We make handling components for assembly machines and sell them through dealers.
Their customers want a compact two-jaw pneumatic parallel gripper for small machined parts, to fit the plates, fingers and switches they already own.

1. Volume is 2,000 a year. It sells in the middle of the market, so cost matters, but not above grip and life.
2. At 5 bar each jaw closes with 111 N and opens with 123 N, measured 30 mm beyond the finger seats. Plain fingers must hold a 1.1 kg part.
3. The jaws open 8 mm in total, evenly about the centre, at up to 60 cycles a minute.
4. Supply is filtered, unoiled air at 1 to 6 bar from the customer's 5/2 valve, through two M5 ports. The ports must arrive clean.
5. Limits: body 62 mm across, 72 mm over the open jaws, 50 mm high with jaws, 300 g.
6. Host plate: two bolts opposite each other on a 46 mm circle, 32° clockwise from the jaw line seen from the front, either M4 from the front or M5 from behind; a 34 H9 centring recess 2 mm deep; a 3 H9 pin hole on the bolt circle, square to the jaw line.
7. Fingers: a seat 20 mm long and 8 h9 wide, two M4 threads 11 mm apart, and a 2 H9 cross slot between them.
8. Customers' flat magnetic switches slide into slots parallel to the gripper's axis, 6.7 mm wide and 5.9 mm at the mouth.
9. Use is indoors, on dry assembly lines.
10. Dealers replace seals with ordinary hand tools.
11. We turn, mill and grind in house. Suppliers cover castings, forgings, extrusions, sheet metal, mouldings, springs, heat treatment and coatings.

**Design reasoning**

**From 111 N at the fingertip to a bore**

The grip force is the hard requirement. It acts 30 mm above the finger seat, about 40 mm above any guide I can put under that seat. Each newton of grip therefore cocks the jaw, and friction eats part of the drive. At 6 bar the loads rise by a fifth, to 133 N closing and 148 N opening. The 1.1 kg part weighs 10.8 N. Two faces pressed with 111 N hold 2 × 111 × 0.1 = 22 N at a friction of 0.1, so grip decides the drive and payload follows.

I consider three drives. Two cylinders lying along the jaw line could push the jaws directly. At 180 N each, 5 bar asks for 360 mm², a 21.4 mm bore, which fits. But it takes two pistons and a rack and pinion to centre the jaws, and the magnets would cross the switch slots instead of moving along them. One axial piston with two bell cranks solves that, but adds two levers and their pivots, each with its own play. An axial piston with a double wedge needs one moving piece between piston and jaws, and it centres them by its shape. I take the wedge.

The slope stands 40° from the axis. A 5 mm piston stroke then moves each jaw 5 × tan 40° = 4.2 mm. At 50° the closing force drops to 181 / tan 55.7° = 124 N a jaw with wedge friction alone, and cocking takes it below 111 N. At 30° the piston needs 7.3 mm, which costs at least 2.3 mm of height for force beyond the rating.

The rod is 10 mm. A 25 mm bore pulls with 206 N at 5 bar, or 103 / tan 45.7° = 100 N a jaw, which is too little. A 40 mm bore leaves 0.5 mm of wall to M5 threads on the 46 mm circle. So the bore is 32 mm: 402 N opening and 363 N closing.

Without friction each jaw closes with 181 / tan 40° = 216 N. At a greased friction of 0.10 the wedge passes on 177 N. With the jaws open, cocking presses the outer end of the guide with 111 × 40 / 18 = 247 N. The cam balances 181 N of that at the inner end and the guide takes the other 66 N, so friction costs about 31 N and roughly 145 N remains where 111 N is needed. At 0.15 hardly more than the rating is left, and opening comes out just as close. Seal drag comes off too, and at 0.15 some 5 N of it on the piston uses up the rest. The grease matters.

**Stacking it in 44 mm**

From the mounting face upward come the retaining ring, cap, piston, a 1.6 mm dividing wall at z = 27, the cam head, and the jaws on a slot floor at z = 30.5. Cam and jaws share height because the wedge works inside the jaws' inner ends. A seal boss reaches down from the wall into a recess in the piston, which saves more height. It is also the open stop. The closed stop is the cam head on the wall. There are no bumpers.

The body is 6061-T6. At 2,000 a year an extrusion die pays, because it forms the narrow-mouthed switch slots along the full 41 mm without a cutter. The bore, jaw slot, pockets and ports are machined. Hard anodising gives the jaws and rod a running surface, so I fit no bushes, and the seal track is polished afterwards. Each mounting hole is drilled 4.2 mm, which is both the M5 tapping size and clearance for M4.

The 34 mm recess fixes the rear closure. A ledge only 1 mm wide is left around the 32 mm bore, with no room for screws, so a DIN 472 ring holds the cap. The cap's thrust at 6 bar is 0.6 × π/4 × 34² = 545 N.

**The wedge joint**

The jaws must be pulled as well as pushed, so each end of the cam carries a T-shaped wing in a slanted T-slot in the jaw. The wing is 5.6 mm over its ribs with a 3 mm neck. The jaw's slot is 6.2 mm with a 3.4 mm mouth. In the 14 mm foot it leaves 3.9 mm on each side, which ties the lips to the jaw.

At 6 bar the piston pulls with 435 N, so each wing pulls with 218 / sin 40° = 339 N. Fully closed, ribs and lips overlap about 4.5 mm, which gives 339 / (2 × 1.1 × 4.5) = 34 MPa. Both pieces are C45, hardened, ground on the guide faces and nickel plated. With cocking and the notch at the roots, I estimate local peaks up to 500 MPa against a fatigue limit near 690 MPa. That limit needs steel of some 1,400 MPa strength, and the hardness for it still has to go into the model. An endurance test must confirm the joint.

If only one jaw touches the work, the stem takes up to 483 / tan 40° = 575 N sideways, when opening at 6 bar. The slope's thrust crosses the axis close to the 2.2 mm land in front of the rod seal, so that land sees about 575 / (10 × 2.2) = 26 MPa at mid-stroke, and more towards full opening, where the piston's own land comes closer. That jaw's wing and lips then carry twice their share, and by the estimate above their peaks pass the fatigue limit. Repeated gripping of parts held rigidly off centre is therefore outside the rating. That stays open: the buyer has to be asked, and if he needs it, the wings and lips must grow.

The cam head is too wide for the rod bore and has to enter from the front. The jaw's web therefore stops 3 mm inside the finger seat while the foot runs on to 5.3 mm, which leaves the slanted slot open from the front.

**Putting it together, and taking it apart**

The rod seal is folded into the boss and the jaws slide in from the sides. With each jaw 7.5 mm out from closed, the cam goes straight in. Its ribs land on the lips and draw both jaws shut. The piston, with its two-lobed seal and split rubber magnet, goes on from behind. An M5 bolt with an O-ring round its head clamps it at 3.5 N m, about 3.5 kN against the 435 N pull. Cap, ring, a 1 mm stainless cover and two M2.5 screws close the gripper. Moulded plugs keep the ports clean until the fittings go in.

For a seal change the air lines come off first, with any trapped air vented. A plain flat cap would have nothing to pull on and would have to be eased out with low-pressure air at the lower port. That is no hand tool, and even 1 bar pushes with 91 N and can shoot the cap at the dealer. So the cap has a blind M2.5 thread, 1.6 mm deep, in the middle of its outer face, where it pulls straight and the cap may sit at any angle. A boss 1.3 mm high gives the thread its depth and ends 0.2 mm short of the 2 mm that the host's spigot may fill. Once the ring is out, a screw 16 mm long, turned in by hand, and pliers pull the cap. Even 91 N on the thread is only 17 MPa over about π × 2.5 × 1.4 / 2 = 5.5 mm². Under the drill point 0.58 mm of cap remains, so it stays airtight. With the bolt and cover off, the cam comes out at the front, and a blunt 8 mm rod through the rod bore pushes the piston out.

Each port narrows to a 1 mm drilling. The lower one enters between cap and piston and opens the jaws; the upper one closes them. No cable or hose runs inside.

**Check against the brief**

- Volume and price: the die and the plug mould are the only shape-specific tools for forming; not yet costed, which must be done before release.
- Grip of 111 and 123 N: to be tested, with little margin if friction reaches 0.15, when seal drag can cause a miss. The slope must then stand closer to the axis, with a longer piston stroke.
- 1.1 kg part: a factor of 2 at rated grip; to be tested with it.
- Stroke: to be tested. Each jaw moves 4.195 mm, less 0.183 mm of wedge play. That leaves 4.01 mm at nominal sizes, and tolerances on the two stops can use up the last hundredth, so the 5 mm between them needs a plus-only tolerance.
- 60 cycles a minute: to be tested. A stroke at 50 mm/s takes 0.1 s of the half second available.
- Air at 1 to 6 bar: starting at 1 bar against seal friction is to be tested, and so is endurance at 6 bar on unoiled air, with only the assembly grease.
- Size: met, with 56 mm body, 64.4 mm over the open jaws and 44 mm height (limits 62, 72 and 50 mm).
- Mass: met, at about 265 g of 300 g.
- Host plate: met for the bolts (46 mm, 32°) and the 3 H9 pin hole. The recess stays open: the cap's lead-in takes 0.7 mm of its 2 mm, so the spigot centres on only 1.3 mm. Unless the buyer accepts that, the lead-in must be shorter.
- Finger seats and M5 ports: met, with seats 20 mm by 8 h9, M4 threads 11 mm apart and a 2 H9 slot, and for fittings with a 4 mm stud and a hexagon of up to 8 mm.
- Switches: the slots fit, at 6.7 and 5.9 mm. Switching across 5 mm from magnet to slot floor is to be tested.
- Dry indoor use: met, but the jaw slots have no wipers, so I would not offer it for grinding dust.
- Seal change: met. Circlip pliers, a 4 mm key and a screwdriver undo the fastenings, an M2.5 screw and pliers pull the cap, a blunt rod pushes the piston out, and a hooked pick lifts out the rod seal.
- Clean ports: the plugs cover both; their hold in transport is to be tested.

One limit remains. A 40° wedge does not lock itself, so the part is released when the air fails. It can fall on a hand or foot, so the instructions call for a twin pilot-operated check valve with a manual vent, close to the ports, to trap the air. It adds to the customer's cost. Whether its pilots still open it at 1 bar, and how long the seals then hold the part, have to be tested.

design.py (build123d, millimetres) builds the pieces and their assembly, and ends with product, the parts list, where each made piece names the folder of its shop programs. Its other words: bodies: what moves as one, the first standing still; joins: how the copies of a body hold; joints: a tree, each at 0 in the pose drawn; flexible: thin and springy; stops: copies that meet at the end of a range; loops: pins that close a linkage; order: each copy with the way it comes from, and how far; show: about six seconds of the product at work; stands: false if it is held, hung or bolted down; mounted: what a wall, door or bench holds; along: threaded on before the wire is fixed; part_of: the larger machine; yearly: how many are made in a year; spec: the ratings, loads, sizes and flows of such a product; aside: pushed off its place meanwhile; drives: what moves each axis; tools: tool points with their payload.

FILE: design.py
"""Round-body two-jaw pneumatic parallel gripper: 32 mm bore, double acting, wedge drive, 8 mm stroke."""
import math

from build123d import *


# ISO metric coarse threads: diameter, pitch, tap drill
M2_5, M4, M5 = (2.5, 0.45, 2.05), (4, 0.7, 3.3), (5, 0.8, 4.2)
DRILL_POINT = 118
EDGE = 0.3  # usual chamfer
BREAK = 0.2  # chamfer on thin lands
LEAD_R, LEAD_Z = 0.3, 0.8  # 20 degree lead-in for the seals of piston, rod and bolt

# Body, outside
BODY_D, BODY_H = 56, 41
RIM_R, RIM_Z = 2.5, 2  # front chamfer
REAR_CHAMFER = 0.4
GROOVE_ANGLES = (55, 125)  # grooves for flat solid-state cylinder switches
GROOVE_FLOOR, GROOVE_SHOULDER = 20.5, 24.5
GROOVE_W, GROOVE_MOUTH, GROOVE_RAMP, GROOVE_FILLET = 6.7, 5.9, 0.6, 0.4

# Mounting face: M4 cap screws from the front or M5 from the rear, a 34 H9 spigot recess and a 3 H9 pin hole
BOLT_PCD, BOLT_ANGLES = 46, (-32, 148)
POCKET_W, POCKET_DEPTH = 8, 9
FLOOR_BLEND = 0.5  # round the floors of the pockets and the ports' spot faces
MOUNT_THREAD = 10
PIN_D, PIN_DEPTH, PIN_DRILL, PIN_DRILLED, PIN_ANGLE = 3, 3, 2.8, 3.6, -90

# Air ports, M5 x 0.8: angle round the body and height
OPEN_PORT, CLOSE_PORT = (-70, 8), (-110, 24)
PORTS = (OPEN_PORT, CLOSE_PORT)
SPOT_D, SPOT_DEPTH = 10.3, 0.8
PORT_THREAD, PORT_DRILLED, ORIFICE_D = 6, 7.5, 1  # for face-sealing M5 fittings with a 4 mm stud

# Cylinder in the body
BORE, BORE_END = 32, 25.4
TRACK_END = 19.6  # end of the seal track, which is finished to Ra 0.4 over the anodising
END_D = BORE - 0.5  # beyond the track, where only the piston's front flange and magnet come
CAP_BORE, CAP_STEP = 34, 7.2  # leaves cap and ring 0.15 of end play after anodising
CAP_LEAD_R, CAP_LEAD_Z = 0.4, 0.7  # 30 degree lead-ins for the cap's O-ring, before and behind the ring groove
RING_GROOVE_D, RING_GROOVE_W, RING_Z = 35.7, 1.6, 2  # groove to DIN 472 for a 34 bore
ROD_BORE = 10  # reamed H7; anodising leaves the stem 0.035 of play
BOSS_D, BOSS_CHAMFER = 17, 0.5
GLAND_D, GLAND_W, GLAND_Z = 13, 2.5, 22  # rod seal groove; the land in front of it takes the wedge's side load
WALL_TOP = 27  # front of the dividing wall, the closed stop
STEM_WAY = 11  # lets the stem in from the front
CAM_SPACE = 34

# Jaw guide
SLOT_FLOOR, SLOT_RELIEF = 30.5, 0.5
GUIDE_PLAY = 0.07  # before coating; about 0.04 after, greased
SLOT_FOOT_W = 14.3

# Jaw
JAW_GAP = 16  # closed
PLATING_ROOM = 0.02  # keeps the fingers' fits in tolerance under the nickel
JAW_L, JAW_W, JAW_H = 20, 8 - PLATING_ROOM, 13.5  # finger seat, 8 h9 once plated
FOOT_W, FOOT_H = 14, 6
JAW_CORNER = 0.5
ROOT_W, ROOT_DEPTH, ROOT_R = 0.8, 0.25, 0.2  # relief in the foot along each side of the web
ROOT_Y = 4.1  # it begins beside the round that the grinding wheel leaves at the web
FINGER_PITCH = 11
FINGER_THREAD, FINGER_DRILLED = 8, 9.5
FINGER_SINK = 4.8
KEY_W, KEY_DEPTH = 2 + PLATING_ROOM, 2  # finger locating slot, 2 H9 once plated
FOOT_NOSE, WEB_NOSE, NOSE_H = 5.3, 3, 9.3  # inner end; the shorter web leaves the slanted slot open from the front
SLOT_W, SLOT_FOOT_H = JAW_W + GUIDE_PLAY, FOOT_H + GUIDE_PLAY
JAW_Z = SLOT_FLOOR + GUIDE_PLAY / 2

# Wedge; its depths are measured square to the slope from the middle of the cam head's underside
WEDGE_ANGLE = 40  # from the piston's axis
WEDGE_FLOOR, WEDGE_UNDERCUT, WEDGE_LIP, WEDGE_CORE = 11.1, 8.4, 6, 5.5
WEDGE_PLAY = 0.07  # off each face of the cam's ribs; the air takes it up one way while the jaws grip
WEDGE_LEAD = 0.5  # lead-in on the ends of the wings, the jaw's nose and the tips of its lips
WEDGE_SLOT_W, WEDGE_MOUTH_W = 6.2, 3.4
HEAD_L, HEAD_W, HEAD_H = 24, 7.8, 7
WING_W, NECK_W = 5.6, 3  # over the ribs and between the grooves
CAM_NICKEL = 0.01  # all over, the rod seal's track too
STEM_D, STEM_L = ROD_BORE - 0.06 - 2 * CAM_NICKEL, 12.5  # as ground
STEM_RELIEF_D, STEM_RELIEF_W = 9.4, 1  # run-out for the grinding wheel
STEM_THREAD, STEM_DRILLED = 7, 9
STROKE = 5  # of the piston
WEDGE_RATIO = math.tan(math.radians(WEDGE_ANGLE))
JAW_STROKE = STROKE * WEDGE_RATIO  # 4 a jaw, and the wedge's backlash

# Piston, from its rear face
PISTON_L, FLANGE_D = 10.7, 31
PISTON_D = BORE - 0.12  # the land is the rod's second bearing, with 0.07 of play after anodising
PAD_D, PAD_H = 20, 0.3
SEAL_ROOT, SEAL_GROOVE_Z, SEAL_GROOVE_W = 24, 1.3, 3.4
MAGNET_GROOVE_Z, MAGNET_GROOVE_W = 5.6, 4.1
RECESS_D, RECESS_DEPTH = 17.6, 3  # clears the boss; its floor is the open stop
SEAT_DEPTH = 1.5  # pilot for the stem
BOLT_BORE, BOLT_BORE_DEPTH, BOLT_HOLE = 8.5, 3.8, 5.5
SEAT_Z = PISTON_L - RECESS_DEPTH - SEAT_DEPTH
PISTON_Z = WALL_TOP - STEM_L - SEAT_Z
BOSS_Z = PISTON_Z + PISTON_L - RECESS_DEPTH + STROKE

# Piston bolt, M5 x 8 with a sealed head, of cold-drawn bar; tightened to 3.5 N m (3.5 kN), with threadlocker
BOLT_L, BOLT_HEAD_D, BOLT_HEAD_H = 8, 8.3, 5
BOLT_GROOVE_Z = 1.2
BOLT_PLAIN, BOLT_FILLET, BOLT_TIP = 1.2, 0.2, 0.6  # the thread runs out on the full shank
SOCKET_AF, SOCKET_DEPTH, SOCKET_DRILLED = 4, 2.2, 2.6  # for a 4 mm hexagon key

# Rear cap
CAP_D, CAP_T = CAP_BORE - 0.1, 3.5
CAP_RECESS_D, CAP_RECESS_DEPTH = 11, 1.3  # clears the bolt head
PULL_BOSS_D, PULL_BOSS_H = 7, 1.3  # stays clear of the host's spigot
PULL_THREAD, PULL_DRILLED = 1.6, 2.3  # blind M2.5 thread in the boss, for a screw that pulls the cap out

# Seals, magnet and retaining ring
CORD, ORING_GROOVE_W, ORING_GLAND = 1.5, 1.9, 1.2  # both O-rings are squeezed by a fifth
CAP_ORING, BOLT_ORING = 31.5, 6
CAP_ROOT, BOLT_ROOT = CAP_BORE - 2 * ORING_GLAND, BOLT_BORE - 2 * ORING_GLAND
LOBE_D, LOBE_SQUEEZE = 2.6, 0.25  # two-lobed piston seal
ROD_SEAL_H, ROD_SEAL_LIP, ROD_SEAL_SQUEEZE = 2.2, 0.5, 0.15
ROD_SEAL_HEEL, ROD_SEAL_EDGE, ROD_SEAL_PLAY = 0.9, 1.9, 0.05
MAGNET_D, MAGNET_BORE, MAGNET_T, MAGNET_SPLIT = FLANGE_D, 20, 4, 0.3
RING_T, RING_B, RING_LUG, RING_HOLE, RING_GAP = 1.5, 3.3, 5.4, 2.5, 6.6  # DIN 472 34 x 1.5
CAP_Z = RING_Z + RING_T

# Front cover and its screws, which are fitted with threadlocker
COVER_D, COVER_RECESS_D, COVER_EDGE = 31.8, 32.3, 0.15
COVER_T = 1
NOTCH_X, NOTCH_W, NOTCH_R = 7, 8.5, 0.3
SCREW_PCD, SCREW_ANGLES = 26, (-45, 135)
COVER_SINK = 5.2
COVER_HOLE = BODY_SINK = 3.8  # the heads bear on the cover and stay clear of the body
SCREW_HEAD_D, SCREW_RIM = 4.5, 0.2
SCREW_L, SCREW_THREAD, SCREW_DRILLED = 6, 6, 7.4
CROSS_D, CROSS_W, CROSS_DEPTH = 2.9, 0.6, 1.5
COVER_Z = BODY_H - COVER_T
SCREW_Z = BODY_H - (COVER_SINK - SCREW_HEAD_D) / 2 + SCREW_RIM
SCREW_HEAD_H = SCREW_RIM + (SCREW_HEAD_D - M2_5[0]) / 2

# Shipping plug, pulled out before the air fitting goes in; its thin fins fold over in the M5 thread
PLUG_HEAD_D, PLUG_HEAD_T, PLUG_HOLE = 5.8, 0.5, 2.4
PLUG_D, PLUG_L, PLUG_FLOOR, PLUG_DRAFT = 4, 4, 0.9, 1
PLUG_RIBS, PLUG_RIB_D, PLUG_RIB_W, PLUG_RIB_L = 6, M5[0] + 0.08, 0.35, 2


def polar(radius, angle):
    return radius * math.cos(math.radians(angle)), radius * math.sin(math.radians(angle))


def point_length(d, angle=DRILL_POINT):
    """Length of a drill's point."""
    return d / 2 / math.tan(math.radians(angle / 2))


def port_plane(port):
    """On the floor of a port's spot face, z outward."""
    angle, z = port
    return Plane((*polar(BODY_D / 2 - SPOT_DEPTH, angle), z), x_dir=(0, 0, 1), z_dir=(*polar(1, angle), 0))


def wedge_plane(depth, origin=(0, 0, 0), side=1):
    """Parallel to a slope of the cam whose head stands at origin; x across the slope, z out of it."""
    return Plane(origin, x_dir=(0, 1, 0), z_dir=(side * SLOPE_COS, 0, SLOPE_SIN)).offset(depth)


def half_section(*points):
    """A closed outline of (radius, z), to revolve about z."""
    return Face(Wire.make_polygon([(r, 0, z) for r, z in points]))


def stepped_hole(d, depth, drill, drilled, sink, at):
    """The room of a countersunk hole, tapped or reamed to d, that goes into the plane at."""
    outline = half_section((0, 0), (sink / 2, 0), (d / 2, (d - sink) / 2), (d / 2, -depth), (drill / 2, -depth),
                           (drill / 2, -drilled), (0, -drilled - point_length(drill)))
    return at * Solid.revolve(outline, 360, Axis.Z)


def thread(size, start, end, male=False):
    return {"male": male, "d": size[0], "pitch": size[1], "from": list(start), "to": list(end)}


BOLT_PLACES = [polar(BOLT_PCD / 2, a) for a in BOLT_ANGLES]
SCREW_PLACES = [polar(SCREW_PCD / 2, a) for a in SCREW_ANGLES]
PIN_PLACE = polar(BOLT_PCD / 2, PIN_ANGLE)
FINGER_X = [(JAW_L + side * FINGER_PITCH) / 2 for side in (-1, 1)]
M5_SINK = M5[0] + 2 * BREAK
CAM_IN_JAW = (-JAW_GAP / 2, 0, WALL_TOP - JAW_Z)  # the cam's origin in the closed jaw's coordinates
SLOPE_COS, SLOPE_SIN = polar(1, WEDGE_ANGLE)
LIP_TIP = (FOOT_H - CAM_IN_JAW[2] - WEDGE_UNDERCUT * SLOPE_SIN) / SLOPE_COS  # how far up the slope the jaw's lips reach
# One side of the mouth between the lips, across and up the slope; it flares at their tips
MOUTH_SIDE = [(WEDGE_MOUTH_W / 2, -HEAD_L / 2), (WEDGE_MOUTH_W / 2, LIP_TIP - WEDGE_LEAD),
              (WEDGE_MOUTH_W / 2 + 3 * WEDGE_LEAD, LIP_TIP + 2 * WEDGE_LEAD)]
RING_END = RING_Z + RING_GROOVE_W


def switch_grooves():
    """The two grooves, as the extrusion die forms them."""
    side = [(GROOVE_FLOOR, GROOVE_W / 2), (GROOVE_SHOULDER, GROOVE_W / 2),
            (GROOVE_SHOULDER + GROOVE_RAMP, GROOVE_MOUTH / 2), (BODY_D, GROOVE_MOUTH / 2)]
    with BuildSketch() as groove:
        Polygon(*[(x, -y) for x, y in side], *reversed(side), align=None)
        fillet(groove.vertices().filter_by(lambda v: v.X < BODY_D / 2), GROOVE_FILLET)
    return [Rot(0, 0, angle) * groove.face() for angle in GROOVE_ANGLES]


def bolt_pocket():
    """The room of a bolt-head pocket, with a blended floor and a broken rim."""
    with BuildPart() as pocket:
        with BuildSketch(Plane.XY.offset(BODY_H)):
            SlotCenterToCenter(POCKET_W, POCKET_W)
        extrude(amount=-POCKET_DEPTH)
        fillet(pocket.edges().group_by(Axis.Z)[0], FLOOR_BLEND)
        with BuildSketch(Plane.XY.offset(BODY_H)):
            SlotCenterToCenter(POCKET_W, POCKET_W + 2 * BREAK)
        extrude(amount=-2 * BREAK, taper=45)
    return pocket.part


def spot_face():
    """The room of a port's spot face, with a blended floor."""
    with BuildPart() as spot:
        with BuildSketch():
            Circle(SPOT_D / 2)
        extrude(amount=2 * SPOT_DEPTH)
        fillet(spot.edges().group_by(Axis.Z)[0], FLOOR_BLEND)
    return spot.part


def make_body():
    r, cap, bore, rod, boss, cover = BODY_D / 2, CAP_BORE / 2, BORE / 2, ROD_BORE / 2, BOSS_D / 2, COVER_RECESS_D / 2
    grooves, pocket, spot = switch_grooves(), bolt_pocket(), spot_face()
    with BuildPart() as body:
        # Barrel with its switch grooves
        revolve(half_section((0, 0), (r - REAR_CHAMFER, 0), (r, REAR_CHAMFER), (r, BODY_H - RIM_Z),
                             (r - RIM_R, BODY_H), (0, BODY_H)))
        extrude(grooves, BODY_H, dir=(0, 0, 1), mode=Mode.SUBTRACT)
        # Cap seat and cylinder bore, round the seal boss
        revolve(half_section((0, 0), (cap + CAP_LEAD_R, 0), (cap, CAP_LEAD_Z), (cap, RING_END), (cap + CAP_LEAD_R, RING_END),
                             (cap, RING_END + CAP_LEAD_Z), (cap, CAP_STEP), (bore + LEAD_R, CAP_STEP),
                             (bore, CAP_STEP + LEAD_Z), (bore, TRACK_END), (END_D / 2, TRACK_END + LEAD_Z),
                             (END_D / 2, BORE_END), (boss, BORE_END), (boss, BOSS_Z + BOSS_CHAMFER),
                             (boss - BOSS_CHAMFER, BOSS_Z), (0, BOSS_Z)), mode=Mode.SUBTRACT)
        # Cover recess, the stem's way in and the rod bore
        revolve(half_section((0, BOSS_Z), (rod, BOSS_Z), (rod, WALL_TOP - EDGE), (rod + EDGE, WALL_TOP),
                             (STEM_WAY / 2, WALL_TOP), (STEM_WAY / 2, COVER_Z), (cover, COVER_Z), (cover, BODY_H - BREAK),
                             (cover + BREAK, BODY_H), (0, BODY_H)), mode=Mode.SUBTRACT)
        # Grooves for the retaining ring and the rod seal
        for d, z, width in ((RING_GROOVE_D, RING_Z, RING_GROOVE_W), (GLAND_D, GLAND_Z, GLAND_W)):
            with BuildSketch(Plane.XY.offset(z)):
                Circle(d / 2)
            extrude(amount=width, mode=Mode.SUBTRACT)
        # T-slot right across, with a relieved floor and chamfered lips
        web, foot, lip = SLOT_W / 2, SLOT_FOOT_W / 2, SLOT_FLOOR + SLOT_FOOT_H
        side = [(web, SLOT_FLOOR - SLOT_RELIEF), (web, SLOT_FLOOR), (foot, SLOT_FLOOR), (foot, lip),
                (web + EDGE, lip), (web, lip + EDGE), (web, BODY_H)]
        with BuildSketch(Plane.YZ):
            Polygon(*side, *[(-y, z) for y, z in reversed(side)], align=None)
        extrude(amount=BODY_D, both=True, mode=Mode.SUBTRACT)
        # Room for the cam head, and its lead-in under the cover
        with BuildSketch(Plane.XY.offset(WALL_TOP)):
            SlotOverall(CAM_SPACE, SLOT_W)
        extrude(amount=SLOT_FLOOR - SLOT_RELIEF - WALL_TOP, mode=Mode.SUBTRACT)
        with BuildSketch(Plane.XY.offset(COVER_Z)):
            SlotCenterToCenter(HEAD_L, SLOT_W + 2 * EDGE)
        extrude(amount=-2 * EDGE, taper=45, mode=Mode.SUBTRACT)
        # Bolt-head pockets, open to the side
        with PolarLocations((BOLT_PCD + POCKET_W) / 2, len(BOLT_ANGLES), BOLT_ANGLES[0]):
            add(pocket, mode=Mode.SUBTRACT)
        # Mounting holes, pin hole and the cover's threads
        for place in BOLT_PLACES:
            add(stepped_hole(M5[0], MOUNT_THREAD, M5[2], BODY_H - POCKET_DEPTH + 1, M5_SINK, Plane(place, z_dir=(0, 0, -1))),
                mode=Mode.SUBTRACT)
        add(stepped_hole(PIN_D, PIN_DEPTH, PIN_DRILL, PIN_DRILLED, PIN_D + 2 * EDGE, Plane(PIN_PLACE, z_dir=(0, 0, -1))),
            mode=Mode.SUBTRACT)
        for place in SCREW_PLACES:
            add(stepped_hole(M2_5[0], SCREW_THREAD, M2_5[2], SCREW_DRILLED, BODY_SINK, Plane((*place, COVER_Z))),
                mode=Mode.SUBTRACT)
        # Ports: spot face, M5 thread and the drilling into the chamber
        for port in PORTS:
            add(port_plane(port) * spot, mode=Mode.SUBTRACT)
            add(stepped_hole(M5[0], PORT_THREAD, M5[2], PORT_DRILLED, M5_SINK, port_plane(port)), mode=Mode.SUBTRACT)
            with BuildSketch(port_plane(port)):
                Circle(ORIFICE_D / 2)
            extrude(amount=bore - r, mode=Mode.SUBTRACT)
    return body.part


def make_jaw():
    """x = 0 at the inner end of the finger seat, z = 0 under the foot."""
    with BuildPart() as jaw:
        # Foot
        with BuildSketch():
            with Locations(((JAW_L - FOOT_NOSE) / 2, 0)):
                RectangleRounded(JAW_L + FOOT_NOSE, FOOT_W, JAW_CORNER)
        extrude(amount=FOOT_H)
        chamfer(jaw.edges().group_by(Axis.Z)[0], EDGE)
        with BuildSketch(Plane.YZ):
            with Locations((-FOOT_W / 2, FOOT_H), (FOOT_W / 2, FOOT_H)):
                RegularPolygon(EDGE, 4)
        extrude(amount=JAW_L, both=True, mode=Mode.SUBTRACT)
        # Web and finger seat
        with BuildSketch(Plane.XY.offset(FOOT_H)):
            with Locations(((JAW_L - WEB_NOSE) / 2, 0)):
                RectangleRounded(JAW_L + WEB_NOSE, JAW_W, JAW_CORNER)
        extrude(amount=NOSE_H - FOOT_H)
        with BuildSketch(Plane.XY.offset(NOSE_H)):
            with Locations((JAW_L / 2, 0)):
                RectangleRounded(JAW_L, JAW_W, JAW_CORNER)
        extrude(amount=JAW_H - NOSE_H)
        chamfer(jaw.edges().group_by(Axis.Z)[-1], EDGE)
        # Relief along both roots of the web
        with BuildSketch(Plane.YZ):
            with Locations(*[(side * (ROOT_Y + ROOT_W / 2), FOOT_H) for side in (-1, 1)]):
                RectangleRounded(ROOT_W, 2 * ROOT_DEPTH, ROOT_R)
        extrude(amount=JAW_L, both=True, mode=Mode.SUBTRACT)
        # Lead-in on the nose
        with BuildSketch(Plane.XZ):
            with Locations((-WEB_NOSE, NOSE_H)):
                RegularPolygon(WEDGE_LEAD, 4)
        extrude(amount=JAW_W, both=True, mode=Mode.SUBTRACT)
        # Locating slot and finger threads
        with BuildSketch(Plane.XZ):
            with Locations((JAW_L / 2, JAW_H)):
                Rectangle(KEY_W, 2 * KEY_DEPTH)
                RegularPolygon(KEY_W / 2 + BREAK, 4)
        extrude(amount=JAW_W, both=True, mode=Mode.SUBTRACT)
        for x in FINGER_X:
            add(stepped_hole(M4[0], FINGER_THREAD, M4[2], FINGER_DRILLED, FINGER_SINK, Plane((x, 0, JAW_H))), mode=Mode.SUBTRACT)
        # Slanted T-slot for the cam's wing: lip face, undercut and mouth
        for start, end, width in ((0, WEDGE_LIP, 2 * FOOT_W), (WEDGE_UNDERCUT, WEDGE_FLOOR, WEDGE_SLOT_W)):
            with BuildSketch(wedge_plane(start, CAM_IN_JAW)):
                Rectangle(width, 2 * JAW_L)
            extrude(amount=end - start, mode=Mode.SUBTRACT)
        with BuildSketch(wedge_plane(WEDGE_LIP, CAM_IN_JAW)):
            Polygon(*MOUTH_SIDE, *[(-across, up) for across, up in reversed(MOUTH_SIDE)], align=None)
        extrude(amount=WEDGE_UNDERCUT - WEDGE_LIP, mode=Mode.SUBTRACT)
    return jaw.part


def make_wedge_cam():
    """z = 0 under the head; the stem is the piston rod"""
    stem, relief = STEM_D / 2, STEM_RELIEF_D / 2
    with BuildPart() as cam:
        # Head, with a lead-in under each end and two slopes
        with BuildSketch():
            Circle(HEAD_L / 2)
            Rectangle(2 * HEAD_L, HEAD_W, mode=Mode.INTERSECT)
        extrude(amount=HEAD_H)
        chamfer(cam.edges().group_by(Axis.Z)[0].filter_by(GeomType.CIRCLE), WEDGE_LEAD)
        for side in (1, -1):
            split(bisect_by=wedge_plane(WEDGE_FLOOR - WEDGE_PLAY, side=side), keep=Keep.BOTTOM)
            # A step and a groove with round roots in each flank leave a T-shaped wing
            core = wedge_plane(WEDGE_CORE, side=side)
            with BuildSketch(Plane(core.origin, x_dir=core.z_dir, z_dir=core.y_dir)):
                with GridLocations(0, WING_W + HEAD_W, 1, 2):
                    Rectangle(HEAD_L, HEAD_W, align=(Align.MIN, Align.CENTER))
                with GridLocations(0, NECK_W + HEAD_W, 1, 2):
                    RectangleRounded(WEDGE_UNDERCUT + WEDGE_PLAY - WEDGE_CORE, HEAD_W, ROOT_R, align=(Align.MIN, Align.CENTER))
            extrude(amount=HEAD_L, both=True, mode=Mode.SUBTRACT)
        # Stem, tapped for the piston bolt
        revolve(half_section((0, -STEM_L), (stem - LEAD_R, -STEM_L), (stem, LEAD_Z - STEM_L), (stem, -STEM_RELIEF_W),
                             (relief, -STEM_RELIEF_W), (relief, 0), (0, 0)))
        add(stepped_hole(M5[0], STEM_THREAD, M5[2], STEM_DRILLED, M5_SINK, Plane((0, 0, -STEM_L), z_dir=(0, 0, -1))),
            mode=Mode.SUBTRACT)
    return cam.part


def make_piston():
    """z = 0 at the rear face"""
    flange, land, root, magnet = FLANGE_D / 2, PISTON_D / 2, SEAL_ROOT / 2, MAGNET_BORE / 2
    seal_end, magnet_end, floor = SEAL_GROOVE_Z + SEAL_GROOVE_W, MAGNET_GROOVE_Z + MAGNET_GROOVE_W, PISTON_L - RECESS_DEPTH
    with BuildPart() as piston:
        # Rear flange, seal groove, guiding land, magnet groove and front flange
        revolve(half_section((0, 0), (PAD_D / 2 - PAD_H, 0), (PAD_D / 2, PAD_H), (flange - BREAK, PAD_H), (flange, PAD_H + BREAK),
                             (flange, SEAL_GROOVE_Z), (root, SEAL_GROOVE_Z), (root, seal_end), (land, seal_end),
                             (land, MAGNET_GROOVE_Z), (magnet, MAGNET_GROOVE_Z), (magnet, magnet_end), (flange, magnet_end),
                             (flange, PISTON_L - BREAK), (flange - BREAK, PISTON_L), (0, PISTON_L)))
        # Bore for the bolt head, bolt hole, stem seat and the recess for the boss
        revolve(half_section((0, 0), (BOLT_BORE / 2 + LEAD_R, 0), (BOLT_BORE / 2, LEAD_Z), (BOLT_BORE / 2, BOLT_BORE_DEPTH),
                             (BOLT_HOLE / 2, BOLT_BORE_DEPTH), (BOLT_HOLE / 2, SEAT_Z), (ROD_BORE / 2, SEAT_Z),
                             (ROD_BORE / 2, floor - EDGE), (ROD_BORE / 2 + EDGE, floor), (RECESS_D / 2, floor),
                             (RECESS_D / 2, PISTON_L - EDGE), (RECESS_D / 2 + EDGE, PISTON_L), (0, PISTON_L)), mode=Mode.SUBTRACT)
    return piston.part


def make_piston_bolt():
    """z = 0 under the head"""
    shank, head, root = M5[0] / 2, BOLT_HEAD_D / 2, BOLT_ROOT / 2
    groove_end, top, drilled = BOLT_GROOVE_Z + ORING_GROOVE_W, BOLT_HEAD_H, BOLT_HEAD_H - SOCKET_DRILLED
    with BuildPart() as bolt:
        revolve(half_section((0, -BOLT_L), (shank - BOLT_TIP, -BOLT_L), (shank, BOLT_TIP - BOLT_L), (shank, 0),
                             (head - BREAK, 0), (head, BREAK), (head, BOLT_GROOVE_Z), (root, BOLT_GROOVE_Z),
                             (root, groove_end), (head, groove_end), (head, top - EDGE), (head - EDGE, top), (0, top)))
        fillet(bolt.edges().filter_by(GeomType.CIRCLE).filter_by_position(Axis.Z, -BREAK, BREAK).sort_by(SortBy.RADIUS)[0],
               BOLT_FILLET)
        # Hexagon socket, broached in a drilled pilot
        revolve(half_section((0, top), (SOCKET_AF / 2, top), (SOCKET_AF / 2, drilled), (0, drilled - point_length(SOCKET_AF))),
                mode=Mode.SUBTRACT)
        with BuildSketch(Plane.XY.offset(top)):
            RegularPolygon(SOCKET_AF / 2, 6, major_radius=False)
        extrude(amount=-SOCKET_DEPTH, mode=Mode.SUBTRACT)
    return bolt.part


def make_rear_cap():
    """z = 0 at the outer face, under the boss"""
    rim, root, land = CAP_D / 2, CAP_ROOT / 2, (CAP_T - ORING_GROOVE_W) / 2
    boss, top = PULL_BOSS_D / 2, -PULL_BOSS_H
    with BuildPart() as cap:
        revolve(half_section((0, top), (boss - BREAK, top), (boss, top + BREAK), (boss, 0),
                             (rim - BREAK, 0), (rim, BREAK), (rim, land), (root, land), (root, CAP_T - land),
                             (rim, CAP_T - land), (rim, CAP_T - EDGE), (rim - EDGE, CAP_T), (0, CAP_T)))
        with BuildSketch(Plane.XY.offset(CAP_T)):
            Circle(CAP_RECESS_D / 2)
        extrude(amount=-CAP_RECESS_DEPTH, mode=Mode.SUBTRACT)
        # Blind thread to pull it out by
        add(stepped_hole(M2_5[0], PULL_THREAD, M2_5[2], PULL_DRILLED, M2_5[0] + 2 * BREAK, Plane((0, 0, top), z_dir=(0, 0, -1))),
            mode=Mode.SUBTRACT)
    return cap.part


def make_front_cover():
    with BuildPart() as cover:
        with BuildSketch():
            Circle(COVER_D / 2)
            with PolarLocations(NOTCH_X + JAW_L / 2, 2):
                RectangleRounded(JAW_L, NOTCH_W, NOTCH_R, mode=Mode.SUBTRACT)
        extrude(amount=COVER_T)
        fillet(cover.edges().group_by(Axis.Z)[-1], COVER_EDGE)  # as tumbled and polished
        with Locations(*[(*place, COVER_T) for place in SCREW_PLACES]):
            CounterSinkHole(COVER_HOLE / 2, COVER_SINK / 2, counter_sink_angle=90)
    return cover.part


def make_port_plug():
    """z = 0 under the head."""
    slope = math.tan(math.radians(PLUG_DRAFT))
    head, shank, hole, floor = PLUG_HEAD_D / 2, PLUG_D / 2, PLUG_HOLE / 2, PLUG_FLOOR - PLUG_L
    tip, rib = shank - PLUG_L * slope, PLUG_RIB_D / 2
    with BuildPart() as plug:
        # Fins with a long lead-in
        revolve(half_section((0, 0), (rib, 0), (rib, -PLUG_RIB_L), (tip - EDGE, -PLUG_L), (0, -PLUG_L)))
        with BuildSketch():
            with PolarLocations(rib, PLUG_RIBS):
                Rectangle(2 * rib, PLUG_RIB_W)
        extrude(amount=-PLUG_L, mode=Mode.INTERSECT)
        # Shank and head, hollow from outside
        revolve(half_section((0, -PLUG_L), (tip, -PLUG_L), (shank, 0), (head, 0), (head, PLUG_HEAD_T), (0, PLUG_HEAD_T)))
        revolve(half_section((0, floor), (hole - (PLUG_HEAD_T - floor) * slope, floor), (hole, PLUG_HEAD_T), (0, PLUG_HEAD_T)),
                mode=Mode.SUBTRACT)
        fillet(plug.edges().group_by(Axis.Z)[-1], EDGE)
        fillet(plug.edges().filter_by(GeomType.CIRCLE).filter_by_position(Axis.Z, floor - BREAK, floor + BREAK), EDGE)
    return plug.part


def make_cover_screw():
    """Countersunk, cross recess; z = 0 on top of the head."""
    head, shank = SCREW_HEAD_D / 2, M2_5[0] / 2
    with BuildPart() as cross:
        revolve(half_section((0, 0), (CROSS_D / 2, 0), (CROSS_W, -CROSS_DEPTH), (0, -CROSS_DEPTH)))
        with BuildSketch():
            Rectangle(SCREW_HEAD_D, CROSS_W)
            Rectangle(CROSS_W, SCREW_HEAD_D)
            RegularPolygon(1.5 * CROSS_W, 4)
        extrude(amount=-CROSS_DEPTH, mode=Mode.INTERSECT)
    with BuildPart() as screw:
        revolve(half_section((0, 0), (head, 0), (head, -SCREW_RIM), (shank, -SCREW_HEAD_H), (shank, BREAK - SCREW_L),
                             (shank - BREAK, -SCREW_L), (0, -SCREW_L)))
        add(cross.part, mode=Mode.SUBTRACT)
    return screw.part


def make_piston_seal():
    """Two lobes, drawn free; middle plane at z = 0"""
    inset = LOBE_D / 2 - LOBE_SQUEEZE
    with BuildPart() as seal:
        with BuildSketch(Plane.XZ):
            with Locations((SEAL_ROOT / 2 + inset, 0), (BORE / 2 - inset, 0)):
                Circle(LOBE_D / 2)
        revolve(axis=Axis.Z)
    return seal.part


def make_rod_seal():
    """U-ring, drawn free: heel at z = 0, lips toward -z"""
    inner, outer, h = STEM_D / 2, GLAND_D / 2, ROD_SEAL_H
    heel_in, heel_out = inner + ROD_SEAL_PLAY, outer - ROD_SEAL_PLAY
    lip_in, lip_out = inner - ROD_SEAL_SQUEEZE, outer + ROD_SEAL_SQUEEZE
    with BuildPart() as seal:
        revolve(half_section((heel_in, 0), (heel_out, 0), (heel_out, -ROD_SEAL_HEEL), (lip_out, -ROD_SEAL_EDGE), (outer, -h),
                             (lip_out - ROD_SEAL_LIP, -h), ((inner + outer) / 2, -h / 2), (lip_in + ROD_SEAL_LIP, -h),
                             (inner, -h), (lip_in, -ROD_SEAL_EDGE), (heel_in, -ROD_SEAL_HEEL)))
    return seal.part


def make_o_ring(bore):
    with BuildPart() as ring:
        Torus((bore + CORD) / 2, CORD / 2)
    return ring.part


def make_ring_magnet():
    """Split once, so that it opens over the piston's flange"""
    with BuildPart() as magnet:
        with BuildSketch():
            Circle(MAGNET_D / 2)
            Circle(MAGNET_BORE / 2, mode=Mode.SUBTRACT)
            Rectangle(MAGNET_SPLIT, MAGNET_D, align=(Align.CENTER, Align.MAX), mode=Mode.SUBTRACT)
        extrude(amount=MAGNET_T)
    return magnet.part


def make_retaining_ring():
    """DIN 472, as sprung into its groove"""
    outer = RING_GROOVE_D / 2
    reach, across = outer - RING_LUG + RING_HOLE, RING_GAP / 2 + RING_HOLE
    turn = math.asin(across / reach)
    with BuildPart() as ring:
        with BuildSketch() as flat:
            Circle(outer + RING_B)
            with Locations((0, -0.2 * RING_B)):
                Circle(outer - 0.8 * RING_B, mode=Mode.SUBTRACT)  # the ring thins toward its lugs
            with Locations(Rot(0, 0, math.degrees(turn))):
                with Locations((-RING_GAP / 4, -outer)):
                    Rectangle(2 * RING_HOLE + RING_GAP / 2, 2 * RING_LUG)
            mirror(about=Plane.YZ)
            Circle(outer, mode=Mode.INTERSECT)
            Rectangle(RING_GAP, 2 * outer, align=(Align.CENTER, Align.MAX), mode=Mode.SUBTRACT)
            fillet(flat.vertices(), 0.2 * RING_B)
            with Locations(*[(side * across, -reach * math.cos(turn)) for side in (-1, 1)]):
                Circle(RING_HOLE / 2, mode=Mode.SUBTRACT)  # for the pliers
        extrude(amount=RING_T)
    return ring.part


BOLT_Z = PISTON_Z + BOLT_BORE_DEPTH

if __name__ == "__main__":
    jaw, screw, plug = make_jaw(), make_cover_screw(), make_port_plug()
    assembly = Compound(children=[
        Location((0, 0, 0)) * make_body(),  # Body-1
        Location((JAW_GAP / 2, 0, JAW_Z)) * jaw,  # Jaw-1
        Location((-JAW_GAP / 2, 0, JAW_Z), (0, 0, 180)) * jaw,  # Jaw-2
        Location((0, 0, WALL_TOP)) * make_wedge_cam(),  # Wedge cam-1
        Location((0, 0, PISTON_Z)) * make_piston(),  # Piston-1
        Location((0, 0, BOLT_Z), (180, 0, 0)) * make_piston_bolt(),  # Piston bolt-1
        Location((0, 0, BOLT_Z - BOLT_GROOVE_Z - ORING_GROOVE_W / 2)) * make_o_ring(BOLT_ORING),  # Bolt O-ring-1
        Location((0, 0, PISTON_Z + SEAL_GROOVE_Z + SEAL_GROOVE_W / 2)) * make_piston_seal(),  # Piston seal-1
        Location((0, 0, PISTON_Z + MAGNET_GROOVE_Z)) * make_ring_magnet(),  # Ring magnet-1
        Location((0, 0, GLAND_Z + GLAND_W)) * make_rod_seal(),  # Rod seal-1
        Location((0, 0, CAP_Z)) * make_rear_cap(),  # Rear cap-1
        Location((0, 0, CAP_Z + CAP_T / 2)) * make_o_ring(CAP_ORING),  # Cap O-ring-1
        Location((0, 0, RING_Z)) * make_retaining_ring(),  # Retaining ring-1
        Location((0, 0, COVER_Z)) * make_front_cover(),  # Front cover-1
        *[Location((*place, SCREW_Z), (0, 0, SCREW_ANGLES[0])) * screw for place in SCREW_PLACES],  # Cover screw
        *[port_plane(port).location * plug for port in PORTS],  # Port plug
    ])

# Supply: filtered air at 1 to 6 bar from the host's 5/2 valve. The lower port opens the jaws, the upper one closes them.
# The gripper has no electric part; the piston's magnet works the user's switches in the side grooves.
RATED_BAR, MOST_BAR = 5, 6
CLOSING_AREA = math.pi / 4 * (BORE ** 2 - ROD_BORE ** 2)
RATED_PULL, PEAK_PULL = (round(CLOSING_AREA * bar / 10) for bar in (RATED_BAR, MOST_BAR))
CLOSING_GRIP, OPENING_GRIP = 111, 123  # newtons a jaw at the rated pressure
GRIP_POINT, PAYLOAD_KG = 30, 1.1  # the user's fingers grip so far from their seats
GRIP_Z = SLOT_FLOOR + JAW_H + GRIP_POINT
SPREAD = 7.5  # the jaws stand this far out, within 0.5, so that the cam's wings pass their noses and land on their lips
HOOK_IN = SPREAD / WEDGE_RATIO  # the cam is then this far from its seat, with its stem already in the rod bore
UP, DOWN = [0, 0, 1], [0, 0, -1]
JAWS = (("right jaw", "Jaw-1", 1), ("left jaw", "Jaw-2", -1))


def in_port(port, depth):
    return list(port_plane(port).offset(-depth).origin)


product = {
    "name": "Two-jaw pneumatic parallel gripper, 32 mm bore",
    "yearly": 2000,
    "pieces": {
        "Body": {"folder": "body", "material": "aluminium 6061-T6", "finish": "anodised aluminium",
                 "threads": [*[thread(M5, (*p, 0), (*p, MOUNT_THREAD)) for p in BOLT_PLACES],
                             *[thread(M2_5, (*p, COVER_Z), (*p, COVER_Z - SCREW_THREAD)) for p in SCREW_PLACES],
                             *[thread(M5, in_port(p, 0), in_port(p, PORT_THREAD)) for p in PORTS]]},
        "Jaw": {"folder": "jaw", "material": "steel C45", "finish": "nickel steel",
                "threads": [thread(M4, (x, 0, JAW_H), (x, 0, JAW_H - FINGER_THREAD)) for x in FINGER_X]},
        "Wedge cam": {"folder": "wedge_cam", "material": "steel C45", "finish": "nickel steel",
                      "threads": [thread(M5, (0, 0, -STEM_L), (0, 0, STEM_THREAD - STEM_L))]},
        "Piston": {"folder": "piston", "material": "aluminium 6061-T6", "finish": "anodised aluminium"},
        "Piston bolt": {"folder": "piston_bolt", "material": "stainless steel 303", "finish": "stainless steel",
                        "threads": [thread(M5, (0, 0, -BOLT_PLAIN), (0, 0, -BOLT_L), male=True)]},
        "Rear cap": {"folder": "rear_cap", "material": "aluminium 6061-T6", "finish": "anodised aluminium",
                     "threads": [thread(M2_5, (0, 0, -PULL_BOSS_H), (0, 0, PULL_THREAD - PULL_BOSS_H))]},
        "Front cover": {"folder": "front_cover", "material": "stainless steel 304", "finish": "#787a83 polished stainless steel"},
        "Port plug": {"folder": "port_plug", "material": "LDPE", "finish": "#2f86f0 plastic"},
        "Cover screw": {"bought": "countersunk cross-recess screw ISO 7046 M2.5x6", "material": "steel", "finish": "nickel steel",
                        "grams": 0.26, "threads": [thread(M2_5, (0, 0, -SCREW_HEAD_H), (0, 0, -SCREW_L), male=True)]},
        "Piston seal": {"bought": "two-lobed pneumatic piston seal 32 x 24 x 2.6, NBR, 10 bar", "material": "rubber NBR",
                        "finish": "black rubber", "grams": 1.1},
        "Rod seal": {"bought": "pneumatic rod seal, U-ring 10 x 13 x 2.2, NBR, 10 bar", "material": "rubber NBR",
                     "finish": "black rubber", "grams": 0.13},
        "Cap O-ring": {"bought": f"ORING {CAP_ORING}x{CORD}", "material": "rubber NBR"},
        "Bolt O-ring": {"bought": f"ORING {BOLT_ORING}x{CORD}", "material": "rubber NBR"},
        "Ring magnet": {"bought": "split rubber ring magnet 31 x 20 x 4, ferrite in NBR, magnetised along",
                        "material": "rubber NBR", "finish": "dark brown rubber", "grams": 6.35},
        "Retaining ring": {"bought": "bore circlip DIN 472 34 x 1.5, groove 35.7 x 1.6", "material": "spring steel",
                           "finish": "nickel steel", "grams": 3.2, "flexible": True},
    },
    "bodies": {
        "body": ["Body-1"],
        "piston": ["Piston-1", "Wedge cam-1", "Piston bolt-1", "Bolt O-ring-1", "Piston seal-1", "Ring magnet-1"],
        **{name: [copy] for name, copy, side in JAWS},
    },
    "joins": [["Port plug-1", "Body-1", "press"], ["Port plug-2", "Body-1", "press"]],
    "joints": [
        {"name": "piston", "type": "slide", "on": "body", "moves": "piston", "at": [0, 0, BORE_END], "axis": UP,
         "range": [0, STROKE]},
        *[{"name": name, "type": "slide", "on": "body", "moves": name, "at": [side * (JAW_GAP + JAW_L) / 2, 0, JAW_Z + FOOT_H / 2],
           "axis": [side, 0, 0], "range": [0, JAW_STROKE]} for name, copy, side in JAWS],
    ],
    "loops": [{"type": "slot", "between": [name, "piston"], "axis": [0, 1, 0], "along": [-side * WEDGE_RATIO, 0, 1],
               "at": list(wedge_plane((WEDGE_FLOOR + WEDGE_UNDERCUT) / 2, (0, 0, WALL_TOP), side).origin)}
              for name, copy, side in JAWS],
    "stops": [{"joint": "piston", "at": 0, "between": ["Wedge cam-1", "Body-1"]},
              {"joint": "piston", "at": STROKE, "between": ["Piston-1", "Body-1"]}],
    "drives": [{"joint": "piston", "by": ["Body-1", "Piston-1"], "rated": RATED_PULL, "peak": PEAK_PULL, "speed": 50}],
    "tools": [{"on": "Jaw-1", "at": [JAW_GAP / 2, 0, GRIP_Z], "payload_kg": PAYLOAD_KG}],
    "order": [
        {"put": ["Body-1"]},
        {"put": ["Rod seal-1"], "from": DOWN, "travel": 30},  # folded to pass the rod bore
        *[{"put": [copy], "from": [side, 0, 0], "travel": 30} for name, copy, side in JAWS],
        # The cam goes straight in until its ribs lie on the slanted lips of the spread jaws. Cam and body are then pushed
        # together along the same line, and both jaws ride up the wings to their places by themselves
        {"put": ["Wedge cam-1"], "from": UP, "travel": 25,
         "aside": {"Body-1": [0, 0, -HOOK_IN], "Rod seal-1": [0, 0, -HOOK_IN],
                   **{copy: [side * SPREAD, 0, -HOOK_IN] for name, copy, side in JAWS}}},
        # The magnet is opened at its split, and the seal and O-rings are stretched, to pass the flanges
        {"group": "piston set", "steps": [{"put": ["Piston-1"]},
                                          {"put": ["Ring magnet-1"], "from": UP, "travel": 10},
                                          {"put": ["Piston seal-1"], "from": DOWN, "travel": 10}]},
        {"put": ["@piston set"], "from": DOWN, "travel": 25},
        {"group": "sealed bolt", "steps": [{"put": ["Piston bolt-1"]}, {"put": ["Bolt O-ring-1"], "from": DOWN, "travel": 8}]},
        {"put": ["@sealed bolt"], "from": DOWN, "travel": 25},
        {"group": "sealed cap", "steps": [{"put": ["Rear cap-1"]}, {"put": ["Cap O-ring-1"], "from": UP, "travel": 6}]},
        {"put": ["@sealed cap"], "from": DOWN, "travel": 12},
        {"put": ["Retaining ring-1"], "from": DOWN, "travel": 10},  # closed with circlip pliers on its way
        {"put": ["Front cover-1"], "from": UP, "travel": 10},
        {"put": ["Cover screw-1", "Cover screw-2"], "from": UP, "travel": 12},
        *[{"put": [f"Port plug-{n}"], "from": list(port_plane(port).z_dir), "travel": 8} for n, port in enumerate(PORTS, 1)],
    ],
    "show": [{"move": {"piston": STROKE}, "seconds": 1}, {"move": {"piston": STROKE / 2}, "seconds": 0.8},
             {"move": {"piston": STROKE / 2}, "seconds": 0.8}, {"move": {"piston": STROKE}, "seconds": 0.8},
             {"move": {"piston": 0}, "seconds": 1.2}, {"move": {"piston": STROKE}, "seconds": 0.5},
             {"move": {"piston": 0}, "seconds": 0.5}],
    "stands": False,  # in use it is bolted to the host by its rear face
    "mounted": ["Body-1"],
    "part_of": "robot arm",
    "spec": {
        "size": [BODY_D, BODY_D, SLOT_FLOOR + JAW_H],
        "grams": 265,
        "mates": [["Body-1", f"PCD {BOLT_PCD}"], ["Body-1", "M5"], ["Jaw-1", "M4"], ["Jaw-2", "M4"]],
        # Both jaws grip at once, so each has half of the piston's pull
        "work": [{"drive": "piston", "by": "fluid", "out": name, "travel": round(JAW_STROKE), "newtons": CLOSING_GRIP,
                  "rated": RATED_PULL / len(JAWS)} for name, copy, side in JAWS],
        "loads": [{"in": "Body-1", "bar": MOST_BAR},
                  *[{"on": copy, "newtons": round(grip * MOST_BAR / RATED_BAR), "way": [side * way, 0, 0],
                     "at": [side * (JAW_GAP + JAW_L) / 2, 0, GRIP_Z]}
                    for name, copy, side in JAWS for grip, way in ((CLOSING_GRIP, 1), (OPENING_GRIP, -1))]],
        "flows": [{"of": "air", "bar": MOST_BAR, "in": in_port(OPEN_PORT, PORT_THREAD), "bore": ORIFICE_D,
                   "out": [0, 0, CAP_Z + CAP_T - CAP_RECESS_DEPTH / 2]},
                  {"of": "air", "bar": MOST_BAR, "in": in_port(CLOSE_PORT, PORT_THREAD), "bore": ORIFICE_D,
                   "out": [0, (BORE + BOSS_D) / 4, BORE_END - ORIFICE_D]}],
    },
}
